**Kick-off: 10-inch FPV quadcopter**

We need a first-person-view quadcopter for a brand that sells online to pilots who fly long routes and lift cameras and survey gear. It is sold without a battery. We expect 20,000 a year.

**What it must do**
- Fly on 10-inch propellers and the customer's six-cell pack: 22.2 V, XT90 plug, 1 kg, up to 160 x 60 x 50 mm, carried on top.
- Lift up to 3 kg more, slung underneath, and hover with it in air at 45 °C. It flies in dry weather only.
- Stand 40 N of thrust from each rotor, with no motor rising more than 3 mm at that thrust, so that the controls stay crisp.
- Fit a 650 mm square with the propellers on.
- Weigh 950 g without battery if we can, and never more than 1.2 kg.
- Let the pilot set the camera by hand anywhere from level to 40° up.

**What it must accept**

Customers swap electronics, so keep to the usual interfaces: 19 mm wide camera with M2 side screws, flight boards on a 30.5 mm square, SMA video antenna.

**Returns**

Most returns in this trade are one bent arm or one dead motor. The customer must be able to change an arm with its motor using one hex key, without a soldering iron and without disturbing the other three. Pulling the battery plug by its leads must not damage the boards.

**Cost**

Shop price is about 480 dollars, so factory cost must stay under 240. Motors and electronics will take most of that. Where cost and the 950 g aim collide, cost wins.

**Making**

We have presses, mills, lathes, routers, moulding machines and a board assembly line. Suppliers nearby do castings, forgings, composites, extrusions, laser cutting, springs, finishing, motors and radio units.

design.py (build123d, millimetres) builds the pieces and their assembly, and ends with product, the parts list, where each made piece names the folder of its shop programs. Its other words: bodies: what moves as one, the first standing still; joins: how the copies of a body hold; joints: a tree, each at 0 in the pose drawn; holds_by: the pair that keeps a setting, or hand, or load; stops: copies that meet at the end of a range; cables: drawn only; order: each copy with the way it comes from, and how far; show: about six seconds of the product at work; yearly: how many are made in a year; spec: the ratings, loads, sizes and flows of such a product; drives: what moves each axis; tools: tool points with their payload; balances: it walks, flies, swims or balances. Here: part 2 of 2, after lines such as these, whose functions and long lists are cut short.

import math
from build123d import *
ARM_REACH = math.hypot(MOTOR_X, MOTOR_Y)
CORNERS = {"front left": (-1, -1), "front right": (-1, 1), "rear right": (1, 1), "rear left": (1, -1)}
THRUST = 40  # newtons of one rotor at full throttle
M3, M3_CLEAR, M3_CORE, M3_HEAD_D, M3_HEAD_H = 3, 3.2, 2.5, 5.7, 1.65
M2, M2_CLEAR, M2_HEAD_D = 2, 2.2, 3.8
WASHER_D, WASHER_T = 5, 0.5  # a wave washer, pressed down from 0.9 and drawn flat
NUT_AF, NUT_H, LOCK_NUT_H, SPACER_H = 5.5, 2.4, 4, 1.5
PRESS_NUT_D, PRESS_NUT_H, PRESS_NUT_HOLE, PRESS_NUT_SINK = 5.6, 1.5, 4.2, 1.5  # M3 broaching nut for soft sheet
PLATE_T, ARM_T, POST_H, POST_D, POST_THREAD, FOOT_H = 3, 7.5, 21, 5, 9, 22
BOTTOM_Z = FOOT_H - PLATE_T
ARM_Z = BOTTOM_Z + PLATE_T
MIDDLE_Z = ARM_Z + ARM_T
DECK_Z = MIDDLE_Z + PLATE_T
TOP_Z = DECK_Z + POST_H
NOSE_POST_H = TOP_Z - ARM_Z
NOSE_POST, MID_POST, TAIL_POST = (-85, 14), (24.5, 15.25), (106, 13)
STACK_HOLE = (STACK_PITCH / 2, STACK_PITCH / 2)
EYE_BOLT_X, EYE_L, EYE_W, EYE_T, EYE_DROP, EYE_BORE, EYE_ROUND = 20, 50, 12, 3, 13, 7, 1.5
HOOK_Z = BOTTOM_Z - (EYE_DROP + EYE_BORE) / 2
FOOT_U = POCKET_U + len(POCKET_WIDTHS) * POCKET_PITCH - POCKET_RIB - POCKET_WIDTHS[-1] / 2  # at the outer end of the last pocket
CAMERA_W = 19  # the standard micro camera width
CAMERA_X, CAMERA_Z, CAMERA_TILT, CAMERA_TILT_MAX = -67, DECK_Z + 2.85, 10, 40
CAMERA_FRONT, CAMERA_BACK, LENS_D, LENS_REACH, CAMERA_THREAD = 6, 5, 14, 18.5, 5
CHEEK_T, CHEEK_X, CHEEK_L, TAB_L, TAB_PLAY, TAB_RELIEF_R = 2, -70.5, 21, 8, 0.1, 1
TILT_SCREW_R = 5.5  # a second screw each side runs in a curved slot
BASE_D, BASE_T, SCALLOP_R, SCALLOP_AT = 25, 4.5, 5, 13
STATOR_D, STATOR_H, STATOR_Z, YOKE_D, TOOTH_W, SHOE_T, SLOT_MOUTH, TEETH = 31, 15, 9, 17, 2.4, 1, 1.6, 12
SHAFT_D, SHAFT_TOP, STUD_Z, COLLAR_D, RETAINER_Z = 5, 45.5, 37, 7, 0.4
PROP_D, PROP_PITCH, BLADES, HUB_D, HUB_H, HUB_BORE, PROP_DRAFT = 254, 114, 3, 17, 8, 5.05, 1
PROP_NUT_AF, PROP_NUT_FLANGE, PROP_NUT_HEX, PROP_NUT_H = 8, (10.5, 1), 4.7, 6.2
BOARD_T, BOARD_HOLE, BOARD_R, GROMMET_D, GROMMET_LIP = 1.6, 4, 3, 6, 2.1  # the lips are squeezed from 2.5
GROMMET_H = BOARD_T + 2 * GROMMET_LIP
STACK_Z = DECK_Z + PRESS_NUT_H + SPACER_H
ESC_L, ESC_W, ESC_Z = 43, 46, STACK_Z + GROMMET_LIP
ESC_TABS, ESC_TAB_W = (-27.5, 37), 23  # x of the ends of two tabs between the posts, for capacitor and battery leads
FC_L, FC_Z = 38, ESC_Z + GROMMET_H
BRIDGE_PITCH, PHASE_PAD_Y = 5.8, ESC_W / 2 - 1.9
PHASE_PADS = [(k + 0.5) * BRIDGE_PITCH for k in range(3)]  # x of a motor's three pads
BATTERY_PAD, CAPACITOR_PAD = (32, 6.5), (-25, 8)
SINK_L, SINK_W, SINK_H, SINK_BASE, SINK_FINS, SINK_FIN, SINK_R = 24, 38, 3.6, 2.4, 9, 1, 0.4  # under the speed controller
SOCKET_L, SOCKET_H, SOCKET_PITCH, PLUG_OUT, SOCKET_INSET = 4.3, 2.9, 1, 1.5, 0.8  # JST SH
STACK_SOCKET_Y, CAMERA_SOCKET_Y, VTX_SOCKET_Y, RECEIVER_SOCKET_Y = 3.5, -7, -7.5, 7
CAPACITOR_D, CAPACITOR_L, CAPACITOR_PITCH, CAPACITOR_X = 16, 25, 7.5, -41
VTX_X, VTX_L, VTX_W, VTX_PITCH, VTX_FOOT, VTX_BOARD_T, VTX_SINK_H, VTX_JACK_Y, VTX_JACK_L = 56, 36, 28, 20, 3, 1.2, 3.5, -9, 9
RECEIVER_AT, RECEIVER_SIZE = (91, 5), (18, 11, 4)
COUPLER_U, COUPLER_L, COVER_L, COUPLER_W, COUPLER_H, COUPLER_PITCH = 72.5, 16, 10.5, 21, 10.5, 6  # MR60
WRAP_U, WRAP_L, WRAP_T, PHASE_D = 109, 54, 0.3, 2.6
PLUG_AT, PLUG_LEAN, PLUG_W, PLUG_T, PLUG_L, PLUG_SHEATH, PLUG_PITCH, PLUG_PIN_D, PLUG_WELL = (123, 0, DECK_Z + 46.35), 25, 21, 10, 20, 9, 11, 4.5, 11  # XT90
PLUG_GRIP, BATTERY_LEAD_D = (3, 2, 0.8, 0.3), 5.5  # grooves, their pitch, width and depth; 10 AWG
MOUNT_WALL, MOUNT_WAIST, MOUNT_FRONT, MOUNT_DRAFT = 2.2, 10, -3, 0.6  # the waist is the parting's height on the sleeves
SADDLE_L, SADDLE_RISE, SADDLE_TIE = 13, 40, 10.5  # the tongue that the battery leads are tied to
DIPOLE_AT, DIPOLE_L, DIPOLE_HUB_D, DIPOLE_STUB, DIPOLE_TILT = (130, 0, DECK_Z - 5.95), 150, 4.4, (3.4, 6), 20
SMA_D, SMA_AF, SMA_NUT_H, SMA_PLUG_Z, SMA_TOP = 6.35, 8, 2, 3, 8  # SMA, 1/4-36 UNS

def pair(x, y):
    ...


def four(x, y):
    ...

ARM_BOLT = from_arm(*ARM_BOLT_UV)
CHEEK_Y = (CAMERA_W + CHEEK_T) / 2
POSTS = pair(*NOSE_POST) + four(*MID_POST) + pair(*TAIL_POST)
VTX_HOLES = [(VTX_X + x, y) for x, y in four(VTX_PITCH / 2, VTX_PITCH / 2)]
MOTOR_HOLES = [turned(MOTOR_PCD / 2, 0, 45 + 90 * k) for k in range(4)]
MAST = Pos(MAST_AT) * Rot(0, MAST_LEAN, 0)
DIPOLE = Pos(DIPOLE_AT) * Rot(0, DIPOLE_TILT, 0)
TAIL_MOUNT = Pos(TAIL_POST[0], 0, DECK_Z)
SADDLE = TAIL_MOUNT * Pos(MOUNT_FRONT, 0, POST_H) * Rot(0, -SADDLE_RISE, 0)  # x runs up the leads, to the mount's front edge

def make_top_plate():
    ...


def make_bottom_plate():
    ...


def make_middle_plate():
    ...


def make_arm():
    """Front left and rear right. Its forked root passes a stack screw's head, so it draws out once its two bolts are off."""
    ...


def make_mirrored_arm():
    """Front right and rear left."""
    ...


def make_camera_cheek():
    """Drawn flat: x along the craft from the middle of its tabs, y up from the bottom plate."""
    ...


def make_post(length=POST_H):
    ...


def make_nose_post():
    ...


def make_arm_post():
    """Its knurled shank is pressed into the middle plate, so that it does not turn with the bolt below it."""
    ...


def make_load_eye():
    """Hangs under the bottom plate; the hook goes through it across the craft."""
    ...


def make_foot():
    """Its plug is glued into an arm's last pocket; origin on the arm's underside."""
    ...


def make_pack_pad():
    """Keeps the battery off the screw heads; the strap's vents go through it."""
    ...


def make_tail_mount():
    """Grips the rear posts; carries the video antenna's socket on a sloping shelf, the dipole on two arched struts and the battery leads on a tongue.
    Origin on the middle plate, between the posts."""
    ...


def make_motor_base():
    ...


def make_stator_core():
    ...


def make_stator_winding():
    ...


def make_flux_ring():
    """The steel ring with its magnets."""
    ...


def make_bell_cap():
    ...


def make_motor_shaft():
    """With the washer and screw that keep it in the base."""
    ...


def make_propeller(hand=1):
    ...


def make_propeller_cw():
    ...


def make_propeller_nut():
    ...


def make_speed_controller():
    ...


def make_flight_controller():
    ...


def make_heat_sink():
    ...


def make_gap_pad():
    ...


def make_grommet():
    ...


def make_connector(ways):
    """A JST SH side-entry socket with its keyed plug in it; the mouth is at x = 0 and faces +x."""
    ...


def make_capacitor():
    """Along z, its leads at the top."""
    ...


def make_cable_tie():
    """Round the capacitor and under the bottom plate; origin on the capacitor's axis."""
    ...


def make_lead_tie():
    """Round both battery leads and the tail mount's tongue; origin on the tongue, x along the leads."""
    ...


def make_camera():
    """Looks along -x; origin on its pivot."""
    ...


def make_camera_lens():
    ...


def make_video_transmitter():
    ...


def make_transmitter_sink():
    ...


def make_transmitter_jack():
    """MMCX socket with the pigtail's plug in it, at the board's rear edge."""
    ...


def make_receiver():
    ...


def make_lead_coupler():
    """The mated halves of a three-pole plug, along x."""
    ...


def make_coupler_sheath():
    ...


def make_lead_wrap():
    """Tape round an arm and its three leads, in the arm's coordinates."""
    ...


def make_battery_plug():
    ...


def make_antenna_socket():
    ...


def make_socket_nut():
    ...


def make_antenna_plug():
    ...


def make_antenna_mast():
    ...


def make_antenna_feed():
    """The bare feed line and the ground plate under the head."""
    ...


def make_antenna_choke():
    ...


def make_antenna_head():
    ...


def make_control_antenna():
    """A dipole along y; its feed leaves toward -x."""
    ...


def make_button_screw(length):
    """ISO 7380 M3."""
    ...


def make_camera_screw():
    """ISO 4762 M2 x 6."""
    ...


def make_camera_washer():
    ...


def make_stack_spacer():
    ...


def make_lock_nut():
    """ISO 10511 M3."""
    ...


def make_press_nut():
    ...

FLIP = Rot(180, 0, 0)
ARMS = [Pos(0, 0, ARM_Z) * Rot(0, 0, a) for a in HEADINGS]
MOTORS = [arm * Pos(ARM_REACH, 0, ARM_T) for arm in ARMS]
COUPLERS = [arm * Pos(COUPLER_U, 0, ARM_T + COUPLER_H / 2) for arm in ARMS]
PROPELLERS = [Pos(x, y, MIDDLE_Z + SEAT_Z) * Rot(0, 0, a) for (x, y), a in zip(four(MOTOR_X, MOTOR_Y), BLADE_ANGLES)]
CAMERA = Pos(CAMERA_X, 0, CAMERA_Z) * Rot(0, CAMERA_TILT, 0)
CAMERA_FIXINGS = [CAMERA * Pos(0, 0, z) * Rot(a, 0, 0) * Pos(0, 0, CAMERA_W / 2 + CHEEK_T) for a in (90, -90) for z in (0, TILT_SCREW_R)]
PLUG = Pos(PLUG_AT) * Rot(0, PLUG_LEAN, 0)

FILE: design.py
CAPACITOR = Pos(CAPACITOR_X, 0, ARM_Z + CAPACITOR_D / 2)
BATTERY_LEAD_Z = ESC_Z + BOARD_T + BATTERY_LEAD_D / 2
VTX = Pos(VTX_X, 0, DECK_Z)
ESC_SOCKET = Pos(ESC_TABS[0] + SOCKET_INSET, 0, ESC_Z + BOARD_T) * Rot(0, 0, 180)
FC_SOCKET, CAMERA_SOCKET = [Pos(SOCKET_INSET - FC_L / 2, y, FC_Z + BOARD_T) * Rot(0, 0, 180) for y in (STACK_SOCKET_Y, CAMERA_SOCKET_Y)]
VTX_SOCKET, RECEIVER_SOCKET = [Pos(FC_L / 2 - SOCKET_INSET, y, FC_Z + BOARD_T) for y in (VTX_SOCKET_Y, RECEIVER_SOCKET_Y)]

if __name__ == "__main__":
    arm, mirrored_arm, cheek, post, nose_post = make_arm(), make_mirrored_arm(), make_camera_cheek(), make_post(), make_nose_post()
    arm_post, foot = make_arm_post(), make_foot()
    press_nut, spacer, lock_nut, grommet = make_press_nut(), make_stack_spacer(), make_lock_nut(), make_grommet()
    base, core, winding, cap, ring, shaft = make_motor_base(), make_stator_core(), make_stator_winding(), make_bell_cap(), make_flux_ring(), make_motor_shaft()
    propeller, propeller_cw, propeller_nut = make_propeller(), make_propeller_cw(), make_propeller_nut()
    coupler, sheath, wrap, camera_screw, camera_washer = make_lead_coupler(), make_coupler_sheath(), make_lead_wrap(), make_camera_screw(), make_camera_washer()
    screw = {length: make_button_screw(length) for length in (6, 8, 12, 16, 20, 22)}
    connector = {ways: make_connector(ways) for ways in (3, 4, 5, 8)}
    assembly = Compound(children=[
        Pos(0, 0, BOTTOM_Z) * make_bottom_plate(),  # Bottom plate-1
        Pos(0, 0, MIDDLE_Z) * make_middle_plate(),  # Middle plate-1
        Pos(0, 0, TOP_Z) * make_top_plate(),  # Top plate-1
        *[place * arm for place in ARMS[0::2]],  # Arm
        *[place * mirrored_arm for place in ARMS[1::2]],  # Mirrored arm
        *[Pos(x, y, DECK_Z) * press_nut for x, y in four(*ARM_BOLT) + four(*STACK_HOLE)],  # Press nut
        *[Pos(x, 0, ARM_Z) * press_nut for x in (-EYE_BOLT_X, EYE_BOLT_X)],  # Press nut
        Pos(0, 0, BOTTOM_Z) * make_load_eye(),  # Load eye-1
        *[Pos(x, 0, BOTTOM_Z - EYE_T) * FLIP * screw[8] for x in (-EYE_BOLT_X, EYE_BOLT_X)],  # Eye screw
        *[place * Pos(FOOT_U, 0, 0) * foot for place in ARMS],  # Foot
        Pos(0, 0, TOP_Z + PLATE_T) * make_pack_pad(),  # Pack pad-1
        *[Pos(x, y, BOTTOM_Z) * FLIP * screw[16] for x, y in four(*ARM_BOLT)],  # Arm bolt
        *[Pos(x, y, BOTTOM_Z) * FLIP * screw[20] for x, y in four(*MID_POST)],  # Post bolt
        *[Pos(x, y, DECK_Z) * arm_post for x, y in POSTS[2:6]],  # Arm post
        *[Pos(x, y, DECK_Z) * post for x, y in POSTS[6:]],  # Post
        *[Pos(x, y, ARM_Z) * nose_post for x, y in POSTS[:2]],  # Nose post
        *[Pos(x, y, TOP_Z + PLATE_T) * screw[8] for x, y in POSTS],  # Post screw
        *[Pos(x, y, BOTTOM_Z) * FLIP * screw[8] for x, y in pair(*NOSE_POST)],  # Post screw
        *[Pos(x, y, MIDDLE_Z) * FLIP * screw[8] for x, y in pair(*TAIL_POST)],  # Post screw
        *[Pos(x, y + CHEEK_T / 2, ARM_Z) * Rot(90, 0, 0) * cheek for x, y in pair(CHEEK_X, CHEEK_Y)],  # Camera cheek
        CAMERA * make_camera(),  # Camera-1
        CAMERA * make_camera_lens(),  # Camera lens-1
        *[place * camera_washer for place in CAMERA_FIXINGS],  # Camera washer
        *[place * Pos(0, 0, WASHER_T) * camera_screw for place in CAMERA_FIXINGS],  # Camera screw
        *[place * base for place in MOTORS],  # Motor base
        *[place * Pos(u, v, -ARM_T) * FLIP * screw[12] for place in MOTORS for u, v in MOTOR_HOLES],  # Motor screw
        *[place * core for place in MOTORS],  # Stator core
        *[place * winding for place in MOTORS],  # Stator winding
        *[place * shaft for place in MOTORS],  # Motor shaft
        *[place * cap for place in MOTORS],  # Bell cap
        *[place * ring for place in MOTORS],  # Flux ring
        *[place * propeller for place in PROPELLERS[0::2]],  # Propeller CCW
        *[place * propeller_cw for place in PROPELLERS[1::2]],  # Propeller CW
        *[place * Pos(0, 0, HUB_H) * propeller_nut for place in PROPELLERS],  # Propeller nut
        *[place * coupler for place in COUPLERS],  # Lead coupler
        *[place * Rot(0, 0, a) * sheath for place in COUPLERS for a in (0, 180)],  # Coupler sheath
        *[place * wrap for place in ARMS],  # Lead wrap
        *[Pos(x, y, MIDDLE_Z) * FLIP * screw[22] for x, y in four(*STACK_HOLE)],  # Stack screw
        *[Pos(x, y, STACK_Z - SPACER_H) * spacer for x, y in four(*STACK_HOLE)],  # Stack spacer
        *[Pos(x, y, STACK_Z + 2 * GROMMET_H) * lock_nut for x, y in four(*STACK_HOLE)],  # Stack lock nut
        *[Pos(x, y, z) * grommet for z in (STACK_Z, STACK_Z + GROMMET_H) for x, y in four(*STACK_HOLE)],  # Grommet
        Pos(0, 0, DECK_Z) * make_heat_sink(),  # Heat sink-1
        Pos(0, 0, DECK_Z + SINK_H) * make_gap_pad(),  # Gap pad-1
        Pos(0, 0, ESC_Z) * make_speed_controller(),  # Speed controller-1
        Pos(0, 0, FC_Z) * make_flight_controller(),  # Flight controller-1
        *[place * connector[8] for place in (ESC_SOCKET, FC_SOCKET)],  # Stack connector
        CAMERA_SOCKET * connector[3],  # Camera connector-1
        VTX_SOCKET * connector[4],  # Radio connector-1
        RECEIVER_SOCKET * connector[5],  # Receiver connector-1
        CAPACITOR * Rot(0, 90, 0) * make_capacitor(),  # Capacitor-1
        CAPACITOR * make_cable_tie(),  # Cable tie-1
        SADDLE * Pos(-SADDLE_TIE, 0, 0) * make_lead_tie(),  # Lead tie-1
        PLUG * make_battery_plug(),  # Battery plug-1
        VTX * make_video_transmitter(),  # Video transmitter-1
        VTX * make_transmitter_sink(),  # Transmitter heat sink-1
        VTX * make_transmitter_jack(),  # Transmitter jack-1
        *[Pos(x, y, MIDDLE_Z) * FLIP * screw[6] for x, y in VTX_HOLES],  # Transmitter screw
        Pos(*RECEIVER_AT, DECK_Z) * make_receiver(),  # Receiver-1
        TAIL_MOUNT * make_tail_mount(),  # Tail mount-1
        DIPOLE * make_control_antenna(),  # Control antenna-1
        MAST * make_antenna_socket(),  # Antenna socket-1
        MAST * make_socket_nut(),  # Socket nut-1
        MAST * make_antenna_plug(),  # Antenna plug-1
        MAST * make_antenna_mast(),  # Antenna mast-1
        MAST * make_antenna_feed(),  # Antenna feed-1
        MAST * make_antenna_choke(),  # Antenna choke-1
        MAST * make_antenna_head(),  # Antenna head-1
    ])


# Cables

def point(place, *xyz):
    return [round(c, 2) for c in (place * Pos(*xyz)).position]


def way(place, *xyz):
    return [round(c, 3) for c in (place * Pos(*xyz)).position - place.position]


def stop(place, at, heading, body="frame"):
    return [body, point(place, *at), way(place, *heading)]


def cable(d, colour, *stops):
    return {"d": d, "finish": f"{INSULATION[colour]} plastic", "through": list(stops)}


INSULATION = {"black": "#1c1c1e", "red": "#d0202c", "white": "#e6e6e6", "yellow": "#e0b020", "blue": "#3060b0", "brown": "#a07050"}
CRAFT, AFT, AHEAD = Pos(), (1, 0, 0), (-1, 0, 0)


def motor_lead(k, n):
    """Phase n (-1, 0, 1) from the winding, under the bell and the tape, to the coupler."""
    arm, lying, v = ARMS[k], ARM_T + PHASE_D / 2 + 0.1, n * PHASE_D
    return cable(PHASE_D, "black", stop(arm, (ARM_REACH - 12.5, v, ARM_T + 5.5), (-1, 0, -0.25)), stop(arm, (ARM_REACH - 21, v, ARM_T + 4.6), AHEAD),
                 stop(arm, (WRAP_U + WRAP_L + 4, v, lying), AHEAD), stop(arm, (WRAP_U, v, lying), AHEAD),
                 stop(COUPLERS[k], (COUPLER_L / 2 + COVER_L, n * COUPLER_PITCH, 0), AHEAD), stop(COUPLERS[k], (COUPLER_L / 2, n * COUPLER_PITCH, 0), AHEAD))


def phase_pad(k, n):
    """Where phase n of motor k lies on its pad; x points in from the lead."""
    sx, sy = list(CORNERS.values())[k]
    return Pos(sx * PHASE_PADS[n + 1], sy * PHASE_PAD_Y, ESC_Z + BOARD_T + PHASE_D / 2) * Rot(0, 0, math.degrees(math.atan2(-sy * 0.75, -sx)))


def controller_lead(k, n):
    """Phase n from the coupler to its pad on the speed controller."""
    sx, sy = list(CORNERS.values())[k]
    v = -n * sx * sy * COUPLER_PITCH
    return cable(PHASE_D, "black", stop(COUPLERS[k], (-COUPLER_L / 2, v, 0), AHEAD), stop(COUPLERS[k], (-COUPLER_L / 2 - COVER_L, v, 0), AHEAD), stop(phase_pad(k, n), (0, 0, 0), (1, 0, -0.15)))


def solder_joint(k, n):
    """The lead's bare end, soldered on its pad."""
    return {"d": PHASE_D + 0.2, "finish": "tin", "through": [stop(phase_pad(k, n), (x, 0, 0.1), AFT) for x in (-1.5, 1)]}


def battery_lead(side, colour):
    """From the tab behind the flight controller, over the transmitter, and tied to the tail mount, so that pulling the plug does not load the solder."""
    r, pin, over = BATTERY_LEAD_D / 2, side * PLUG_PITCH / 2, VTX_FOOT + VTX_BOARD_T + VTX_SINK_H + BATTERY_LEAD_D / 2 + 0.3
    return cable(BATTERY_LEAD_D, colour, stop(CRAFT, (BATTERY_PAD[0], side * BATTERY_PAD[1], BATTERY_LEAD_Z), (1, 0, 0.15)),
                 stop(VTX, (-12, side * (BATTERY_PAD[1] - 1), over), (1, -side * 0.12, 0)), stop(VTX, (20, side * r, over), AFT),
                 stop(SADDLE, (-SADDLE_L + 1, side * r, r), AFT), stop(SADDLE, (0, side * r, r), AFT), stop(PLUG, (0, pin, 0), (0, 0, 1)), stop(PLUG, (0, pin, PLUG_SHEATH), (0, 0, 1)))


def capacitor_lead(side, colour):
    return cable(1.2, colour, stop(CAPACITOR, (CAPACITOR_L / 2, side * CAPACITOR_PITCH / 2, 0), (1, side * 0.4, 0.6)), stop(CRAFT, (CAPACITOR_PAD[0], side * CAPACITOR_PAD[1], ESC_Z - 0.3), (0, side * 0.3, 1)))


def harness(socket, colours, *stops):
    """Wires side by side, pin 1 first, from a connector through (place, point, heading, body); they keep their order across the craft. None is an empty way."""
    wires = []
    for n, colour in enumerate(colours):
        if colour is None:
            continue
        y = (n - (len(colours) - 1) / 2) * SOCKET_PITCH * way(socket, *AFT)[0]
        start = point(socket, PLUG_OUT, 0, SOCKET_H / 2)
        rest = [stop(place, (at[0], at[1] + y, at[2]), *more) for place, at, *more in stops]
        wires.append(cable(0.8, colour, ["frame", [start[0], start[1] + y, start[2]], way(socket, *AFT)], *rest))
    return wires


# Rails and what they feed:
#   22.2 V (25.2 full), six cells outside, by the XT90 (90 A, 270 A peak) and two 10 AWG leads: 15 A in a hover, 45 A with the rated load, 76 A climbing with it,
#     and in bursts 152 A with all four drives at rated torque or 246 A at full throttle. As on craft of its kind there is no fuse, and the plug is the only isolator.
#     Speed controller: four three-phase bridges of 40 V, 100 A, 1.2 mOhm transistors, each by three 16 AWG leads and an MR60 coupler to its motor (51 A rms a pole at the peak);
#       capacitor, ceramics and a clamp diode on the bus; 10 V for its gate drivers, 3.3 V for its processors.
#       It loses 8 W with the rated load, 26 W with all four drives at rated torque (38 A each) and 70 W at their peak (62 A each),
#       and in the propellers' air sheds about 0.7 W a kelvin through its faces, its leads and its heat sink.
#     Flight controller, 1 A, by the eight-way harness, which also carries four throttle signals and the shunts' current signal.
#     Video transmitter, 0.4 A, by its four-way harness with video and control; coaxial pigtail to the mast.
#   5 V 2 A, step-down on the flight controller: camera 0.15 A by three wires; receiver 0.1 A by four wires, coaxial lead to the dipole.
#     The receiver's plug has five ways, so that it does not enter the transmitter's socket, which carries the battery's voltage.
#   3.3 V 0.6 A, regulator on the flight controller: processor, gyroscope and accelerometer, overlay chip.
#   There are no brakes or encoders. The radio's arming switch, or the loss of its signal, stops all four drives.
CABLES = [
    *[lead(k, n) for lead in (motor_lead, controller_lead, solder_joint) for k in range(4) for n in (-1, 0, 1)],
    battery_lead(-1, "red"), battery_lead(1, "black"), capacitor_lead(-1, "red"), capacitor_lead(1, "black"),
    *harness(ESC_SOCKET, ("red", "black", "white", "white", "white", "white", "yellow", "black"), (CRAFT, point(ESC_SOCKET, PLUG_OUT + GROMMET_H / 2, 0, (SOCKET_H + GROMMET_H) / 2), (0, 0, 1)),
             (CRAFT, point(ESC_SOCKET, PLUG_OUT, 0, SOCKET_H / 2 + GROMMET_H), AFT), (CRAFT, point(FC_SOCKET, PLUG_OUT, 0, SOCKET_H / 2), AFT)),
    *harness(CAMERA_SOCKET, ("red", "black", "yellow"), (CRAFT, (-34, -8, DECK_Z + 14.85), (-1, -0.2, -0.4)), (CRAFT, (-48, -11.5, DECK_Z + 4.85), (-1, 0, -0.45)), (CAMERA, (CAMERA_BACK, -6, 2), (-1, 0.3, 0), "camera")),
    *harness(VTX_SOCKET, ("red", "black", "yellow", "white"), (CRAFT, (32, -11, DECK_Z + 15.35), (1, -0.3, -0.25)), (VTX, (2 - VTX_L / 2, -12, VTX_FOOT + VTX_BOARD_T + 0.4), (0.2, 0, -1))),
    *harness(RECEIVER_SOCKET, (None, "red", "black", "blue", "white"), (CRAFT, (40, 10, DECK_Z + 15.35), (1, 0, -0.25)), (CRAFT, (70, 9.5, DECK_Z + 9.85), (1, 0, -0.2)),
             (CRAFT, (RECEIVER_AT[0] - RECEIVER_SIZE[0] / 2, RECEIVER_AT[1] + 2, DECK_Z + 2.5), (1, 0, -0.4))),
    cable(1.8, "brown", stop(VTX, (VTX_L / 2 + VTX_JACK_L, VTX_JACK_Y, VTX_FOOT + VTX_BOARD_T + 2), AFT), stop(CRAFT, (99, -7.5, DECK_Z + 1.65), (1, 0.3, -0.1)), stop(CRAFT, (108, -3, DECK_Z + 2.65), (1, 0.6, 0.5)), stop(MAST, (0, 0, -MOUNT_WALL - 6), (0, 0, 1))),
    cable(1.1, "black", stop(CRAFT, (RECEIVER_AT[0] + RECEIVER_SIZE[0] / 2, RECEIVER_AT[1], DECK_Z + 3.2), AFT), stop(CRAFT, (110, 4, DECK_Z + 1.65), (1, -0.15, -0.2)), stop(DIPOLE, (-DIPOLE_STUB[1], 0, 0), AFT)),
]


# Product

def copies(name, first, last=None):
    return [f"{name}-{n}" for n in range(first, (last or first) + 1)]


def of_motor(name, k, each=1):
    return copies(name, k * each + 1, (k + 1) * each)


def arm_of(k):
    return f"{'Mirrored arm' if k % 2 else 'Arm'}-{k // 2 + 1}"


def propeller_of(k):
    return f"Propeller {'CW' if k % 2 else 'CCW'}-{k // 2 + 1}"


def thread(male, d, pitch, start, end):
    return {"male": male, "d": d, "pitch": pitch, "from": list(start), "to": list(end)}


def made(folder, material, finish, **more):
    return {"folder": folder, "material": material, "finish": finish, **more}


def bought(name, material, finish, grams, **more):
    return {"bought": name, "material": material, "finish": finish, "grams": grams, **more}


def put(names, heading=None, travel=None, **more):
    return {"put": [names] if isinstance(names, str) else names, **({"from": list(heading), "travel": travel} if heading else {}), **more}


ABOVE, BELOW, UP_THE_MAST = (0, 0, 1), (0, 0, -1), way(MAST, 0, 0, 1)
FRAME_ALLOY = "aluminium 6061-T6"
LAMINATE, CARBON = "phenolic laminate", "#262628 plastic"
POST_ALLOY, SINK_ALLOY, MOUNT_PLASTIC = "aluminium 6061-T6", "aluminium 6063-T6", "TPU"
CRAFT_KG, BATTERY_KG, PAYLOAD_KG = 0.95, 1, 3  # bare; the six-cell pack that the pilot straps on top; the rated load besides it
BATTERY_PULL, PAYLOAD_PULL = round(4 * THRUST * BATTERY_KG / (CRAFT_KG + BATTERY_KG)), round(4 * THRUST * PAYLOAD_KG / (CRAFT_KG + BATTERY_KG + PAYLOAD_KG))
MOTOR = "outrunner motor 3115, 900 KV, 62 A, shaft 5, balanced, with three 16 AWG leads"
PROPELLER = "propeller 10 x 4.5, three blades, glass-filled nylon, bore 5, balanced"
COUPLER = "MR60 three-pole plug pair with sheaths, 60 A peak"
TRANSMITTER = "video transmitter 5.8 GHz, 7 to 36 V, with heat sink and MMCX socket"
MAST_UNIT = "video antenna 5.8 GHz, circular polarisation, SMA, 133 long"
CAMERA_UNIT = "FPV camera 19 x 19, 5 V 0.75 W"
CABLE_TIE = "cable tie 2.5 x 100, nylon, 80 N"
SMA_PITCH = 0.706
STATOR_PARTS, ROTOR_PARTS = ("Motor base", "Stator core", "Stator winding"), ("Motor shaft", "Bell cap", "Flux ring")


def motor_steps(k):
    return [put([f"{part}-{k + 1}" for part in STATOR_PARTS + ROTOR_PARTS], ABOVE, 20), put(of_motor("Motor screw", k, 4), BELOW, 15),
            put(of_motor("Lead coupler", k) + of_motor("Coupler sheath", k, 2), ABOVE, 15), put(of_motor("Lead wrap", k), in_place="wound"), put(of_motor("Foot", k), BELOW, 30)]


def spin(turns):
    """Diagonal pairs turn opposite ways."""
    return {name: turns * 360 * sx * sy for name, (sx, sy) in CORNERS.items()}


product = {
    "name": "FPV quadcopter, 10-inch",
    "yearly": 20000,
    "pieces": {
        "Bottom plate": made("bottom_plate", FRAME_ALLOY, "black anodised"),
        "Middle plate": made("middle_plate", FRAME_ALLOY, "black anodised"),
        "Top plate": made("top_plate", LAMINATE, CARBON),
        "Arm": made("arm", FRAME_ALLOY, "black anodised"),
        "Mirrored arm": made("mirrored_arm", FRAME_ALLOY, "black anodised"),
        "Camera cheek": made("camera_cheek", LAMINATE, CARBON),
        "Post": made("post", POST_ALLOY, "black anodised", threads=[thread(False, M3, 0.5, (0, 0, z), (0, 0, z + POST_THREAD)) for z in (0, POST_H - POST_THREAD)]),
        "Nose post": made("nose_post", POST_ALLOY, "black anodised", threads=[thread(False, M3, 0.5, (0, 0, z), (0, 0, z + POST_THREAD)) for z in (0, NOSE_POST_H - POST_THREAD)]),
        "Arm post": made("arm_post", "steel", "blackened steel", threads=[thread(False, M3, 0.5, (0, 0, -PRESS_NUT_SINK), (0, 0, POST_THREAD)), thread(False, M3, 0.5, (0, 0, POST_H - POST_THREAD), (0, 0, POST_H))]),
        "Load eye": made("load_eye", FRAME_ALLOY, "black anodised"),
        "Foot": made("foot", MOUNT_PLASTIC, "black plastic"),
        "Pack pad": made("pack_pad", MOUNT_PLASTIC, "black plastic"),
        "Tail mount": made("tail_mount", MOUNT_PLASTIC, "black plastic"),
        "Heat sink": made("heat_sink", SINK_ALLOY, "black anodised"),
        "Speed controller": made("speed_controller", "FR4", "black"),
        "Flight controller": made("flight_controller", "FR4", "black"),
        "Motor base": bought(MOTOR, "aluminium", "black anodised", 13, threads=[thread(False, M3, 0.5, (u, v, 0), (u, v, BASE_T)) for u, v in MOTOR_HOLES]),
        "Stator core": bought(MOTOR, "silicon steel", "#3d5a3a paint", 29),
        "Stator winding": bought(MOTOR, "copper", "copper", 21),
        "Motor shaft": bought(MOTOR, "steel", "stainless steel", 8, threads=[thread(True, SHAFT_D, 0.8, (0, 0, STUD_Z), (0, 0, SHAFT_TOP))]),
        "Bell cap": bought(MOTOR, "aluminium", "black anodised", 7),
        "Flux ring": bought(MOTOR, "steel", "blackened steel", 35),
        "Propeller CCW": bought(f"{PROPELLER}, anticlockwise", "PA6-GF30", "#4a4a4d plastic", 17),
        "Propeller CW": bought(f"{PROPELLER}, clockwise", "PA6-GF30", "#4a4a4d plastic", 17),
        "Propeller nut": bought("flanged nylon-insert lock nut M5, low", "steel", "blackened steel", 1.7, threads=[thread(False, SHAFT_D, 0.8, (0, 0, 0), (0, 0, PROP_NUT_H))]),
        "Press nut": bought("knurled broaching nut M3 for laminates and aluminium, 4.2 hole", "steel", "zinc steel", 0.3, threads=[thread(False, M3, 0.5, (0, 0, -PRESS_NUT_SINK), (0, 0, PRESS_NUT_H))]),
        # Every screw that ends in a plain metal thread goes in with medium threadlocker, which is not listed as a join
        "Arm bolt": {"bought": "ISO7380 M3x16", "finish": "blackened steel"},
        "Post bolt": {"bought": "ISO7380 M3x20", "finish": "blackened steel"},
        "Post screw": {"bought": "ISO7380 M3x8", "finish": "blackened steel"},
        "Motor screw": {"bought": "ISO7380 M3x12", "finish": "blackened steel"},
        "Stack screw": {"bought": "ISO7380 M3x22", "finish": "blackened steel"},
        "Transmitter screw": {"bought": "ISO7380 M3x6", "finish": "blackened steel"},
        "Eye screw": {"bought": "ISO7380 M3x8", "finish": "blackened steel"},
        "Camera screw": {"bought": "ISO4762 M2x6"},
        "Camera washer": bought("wave spring washer 2.2 x 5, free height 0.9, 60 N/mm", "stainless spring steel 301", "blackened steel", 0.02),
        "Stack spacer": bought("nylon spacer M3, 6 x 1.5", "PA6", "black plastic", 0.04),
        "Stack lock nut": {"bought": "ISO10511 M3", "finish": "blackened steel"},
        "Grommet": bought("silicone stack grommet M3 x 6.6, for a 4 mm hole", "silicone", "black rubber", 0.15),
        "Gap pad": bought("form-in-place thermal gap pad, two-part neutral-curing silicone adhesive, 3.5 W/mK, 1.2 ml", "silicone", "dark grey rubber", 3.5),
        "Stack connector": bought("JST SH 8-way socket with plug", "PA6", "white plastic", 0.3),
        "Camera connector": bought("JST SH 3-way socket with plug", "PA6", "white plastic", 0.15),
        "Radio connector": bought("JST SH 4-way socket with plug", "PA6", "white plastic", 0.2),
        "Receiver connector": bought("JST SH 5-way socket with plug", "PA6", "white plastic", 0.2),
        "Capacitor": bought("electrolytic capacitor 1000 uF 50 V, low ESR, 16 x 25", "aluminium", "#15183a plastic", 7.5),
        "Cable tie": bought(CABLE_TIE, "pa66", "black plastic", 0.3, flexible=True),
        "Lead tie": bought(CABLE_TIE, "pa66", "black plastic", 0.3, flexible=True),
        "Battery plug": bought("XT90H battery plug with sheath, 90 A, 270 A peak", "PA6", "#2c2c2e plastic", 8),
        "Lead coupler": bought(COUPLER, "PA6", "#f2d024 plastic", 7),
        "Coupler sheath": bought(COUPLER, "PA6", "#66666c plastic", 1),
        "Lead wrap": bought("cloth harness tape", "fabric", "#2c2828 fabric", 0.8),
        "Camera": bought(CAMERA_UNIT, "ABS", "black plastic", 8, threads=[thread(False, M2, 0.4, (0, s * CAMERA_W / 2, z), (0, s * (CAMERA_W / 2 - CAMERA_THREAD), z)) for s in (-1, 1) for z in (0, TILT_SCREW_R)]),
        "Camera lens": bought(CAMERA_UNIT, "glass", "clear", 0.5),
        # The transmitter's studs and the camera's side holes are metal inserts, drawn as part of their bodies
        "Video transmitter": bought(TRANSMITTER, "FR4", "#1d3a2c plastic", 8, threads=[thread(False, M3, 0.5, (x - VTX_X, y, 0), (x - VTX_X, y, VTX_FOOT + VTX_BOARD_T)) for x, y in VTX_HOLES]),
        "Transmitter heat sink": bought(TRANSMITTER, "aluminium", "black anodised", 7),
        "Transmitter jack": bought(TRANSMITTER, "brass", "gold", 1),
        "Receiver": bought("radio control receiver, 5 V 0.5 W, in heat-shrink sleeve", "FR4", "#2a1a1c plastic", 1.5),
        "Control antenna": bought("T dipole receiver antenna, 150 long", "TPU", "black plastic", 3.5),
        "Antenna socket": bought("SMA bulkhead socket on an MMCX pigtail", "brass", "gold", 3, threads=[thread(True, SMA_D, SMA_PITCH, (0, 0, -MOUNT_WALL), (0, 0, SMA_TOP))]),
        "Socket nut": bought("SMA panel nut 1/4-36", "brass", "gold", 0.4, threads=[thread(False, SMA_D, SMA_PITCH, (0, 0, 0), (0, 0, SMA_NUT_H))]),
        "Antenna plug": bought(MAST_UNIT, "brass", "gold", 2.5, threads=[thread(False, SMA_D, SMA_PITCH, (0, 0, SMA_PLUG_Z), (0, 0, SMA_TOP))]),
        "Antenna mast": bought(MAST_UNIT, "copper", "black plastic", 5),
        "Antenna feed": bought(MAST_UNIT, "copper", "tin", 1.5),
        "Antenna choke": bought(MAST_UNIT, "PC", "#b5303a plastic", 0.3),
        "Antenna head": bought(MAST_UNIT, "PC", "#e0303a plastic", 2),
    },
    "bodies": {
        "frame": ["Bottom plate-1"],
        **{f"{name} rotor": [propeller_of(k), *[f"{part}-{k + 1}" for part in (*ROTOR_PARTS, "Propeller nut")]] for k, name in enumerate(CORNERS)},
        "camera": ["Camera-1", "Camera lens-1", *copies("Camera screw", 1, 4), *copies("Camera washer", 1, 4)],
    },
    "joins": [
        *[[piece, "Middle plate-1", "press"] for piece in copies("Press nut", 1, 8) + copies("Arm post", 1, 4)],
        *[[nut, "Bottom plate-1", "press"] for nut in copies("Press nut", 9, 10)],
        *[[f"Foot-{k + 1}", arm_of(k), "glue"] for k in range(4)], ["Pack pad-1", "Top plate-1", "glue"],
        *[[f"Lead wrap-{k + 1}", arm_of(k), "glue"] for k in range(4)], *[["Gap pad-1", piece, "glue"] for piece in ("Speed controller-1", "Heat sink-1")],  # the tape is self-adhesive; the pad bonds as it cures, in a jig that sets the sink's height
        ["Stack connector-1", "Speed controller-1", "solder"],
        *[[socket, "Flight controller-1", "solder"] for socket in ("Stack connector-2", "Camera connector-1", "Radio connector-1", "Receiver connector-1")],
        ["Cable tie-1", "Capacitor-1", "tie"], ["Lead tie-1", "Tail mount-1", "tie"],
        ["Receiver-1", "Middle plate-1", "glue"],  # double-sided tape
        ["Control antenna-1", "Tail mount-1", "snap"], *[["Tail mount-1", post, "press"] for post in copies("Post", 1, 2)],
    ],
    "joints": [
        *[{"name": name, "type": "hinge", "on": "frame", "moves": f"{name} rotor", "at": point(MOTORS[k], 0, 0, STATOR_Z), "axis": [0, 0, 1]} for k, name in enumerate(CORNERS)],
        {"name": "camera tilt", "type": "hinge", "on": "frame", "moves": "camera", "at": [CAMERA_X, 0, CAMERA_Z], "axis": [0, 1, 0], "range": [-CAMERA_TILT, CAMERA_TILT_MAX - CAMERA_TILT],
         "holds_by": ["Camera-1", "Camera cheek-1"]},
    ],
    "stops": [{"joint": "camera tilt", "at": end, "between": ["Camera screw-2", "Camera cheek-1"]} for end in (-CAMERA_TILT, CAMERA_TILT_MAX - CAMERA_TILT)],
    "drives": [{"joint": name, "by": [f"Stator core-{k + 1}", f"Flux ring-{k + 1}"], "rated": 0.4, "peak": 0.62, "speed": 120000} for k, name in enumerate(CORNERS)],  # speed without load
    "tools": [{"on": "Top plate-1", "at": [0, 0, TOP_Z + PLATE_T], "payload_kg": BATTERY_KG}, {"on": "Load eye-1", "at": [0, 0, HOOK_Z], "payload_kg": PAYLOAD_KG}],
    "balances": True,  # it flies
    "cables": CABLES,

    "order": [
        put("Middle plate-1"), put(copies("Press nut", 1, 8), ABOVE, 5), put(copies("Arm post", 1, 4), ABOVE, 25), put(copies("Stack screw", 1, 4), BELOW, 25), put(copies("Stack spacer", 1, 4), ABOVE, 20),
        *[put(arm_of(k), BELOW, 10) for k in range(4)], {"group": "floor", "steps": [put("Bottom plate-1"), put(copies("Press nut", 9, 10), ABOVE, 5)]},
        put("@floor", BELOW, 10), put(copies("Arm bolt", 1, 4), BELOW, 20), put("Load eye-1", BELOW, 10), put(copies("Eye screw", 1, 2), BELOW, 10),
        put(copies("Post", 1, 2) + copies("Nose post", 1, 2), ABOVE, 25), put(copies("Post bolt", 1, 4), BELOW, 25), put(copies("Post screw", 9, 12), BELOW, 10),
        *[step for k in range(4) for step in motor_steps(k)],
        {"group": "speed controller", "steps": [put("Speed controller-1"), put("Stack connector-1", ABOVE, 5), put(copies("Grommet", 1, 4), ABOVE, 8), put("Gap pad-1", in_place="poured"), put("Heat sink-1", BELOW, 5)]},
        put("Capacitor-1", ABOVE, 35), put("Cable tie-1", in_place="tied"), put("@speed controller", ABOVE, 25),
        {"group": "flight controller", "steps": [put("Flight controller-1"), put(["Stack connector-2", "Camera connector-1", "Radio connector-1", "Receiver connector-1"], ABOVE, 5), put(copies("Grommet", 5, 8), ABOVE, 8)]},
        put("@flight controller", ABOVE, 20), put(copies("Stack lock nut", 1, 4), ABOVE, 8),
        put(["Video transmitter-1", "Transmitter heat sink-1", "Transmitter jack-1"], ABOVE, 25), put(copies("Transmitter screw", 1, 4), BELOW, 8), put("Receiver-1", ABOVE, 25),
        {"group": "tail", "steps": [put("Tail mount-1"), put("Antenna socket-1", [-c for c in UP_THE_MAST], 12), put("Socket nut-1", UP_THE_MAST, 12), put("Control antenna-1", BELOW, 15)]},
        put("@tail", ABOVE, 35), put("Lead tie-1", in_place="tied"),
        {"group": "nose", "steps": [put(["Camera-1", "Camera lens-1"]), put("Camera cheek-1", (0, -1, 0), 5), put("Camera cheek-2", (0, 1, 0), 5),
                                    *[put(copies(name, first, first + 1), (0, side, 0), 8) for name in ("Camera washer", "Camera screw") for first, side in ((1, -1), (3, 1))]]},
        put("@nose", ABOVE, 40), put("Top plate-1", ABOVE, 15), put(copies("Post screw", 1, 8), ABOVE, 10), put("Pack pad-1", ABOVE, 10),
        put([f"Antenna {part}-1" for part in ("plug", "mast", "feed", "choke", "head")], UP_THE_MAST, 15), put("Battery plug-1", way(PLUG, 0, 0, 1), 10),
        put([propeller_of(k) for k in range(4)], ABOVE, 20), put(copies("Propeller nut", 1, 4), ABOVE, 10),
    ],
    "show": [
        {"move": {"camera tilt": CAMERA_TILT_MAX - CAMERA_TILT}, "seconds": 1},
        {"move": spin(1), "seconds": 1.5},
        {"move": spin(8), "seconds": 3, "steady": True},
        {"move": {**spin(9), "camera tilt": 0}, "seconds": 1},
    ],
    "spec": {"grams": round(1000 * CRAFT_KG), "volts": 22.2,
             "loads": [{"on": f"Motor base-{k + 1}", "newtons": THRUST, "way": list(ABOVE), "at": point(MOTORS[k], 0, 0, BASE_T)} for k in range(4)]
             + [{"on": plate, "newtons": newtons, "way": list(BELOW), "at": [0, 0, z]}  # battery and rated load at full thrust; swinging down from the horizontal, the load pulls three times as hard
                for plate, newtons, z in (("Top plate-1", BATTERY_PULL, TOP_Z + PLATE_T), ("Load eye-1", 3 * PAYLOAD_PULL, HOOK_Z))]},
}
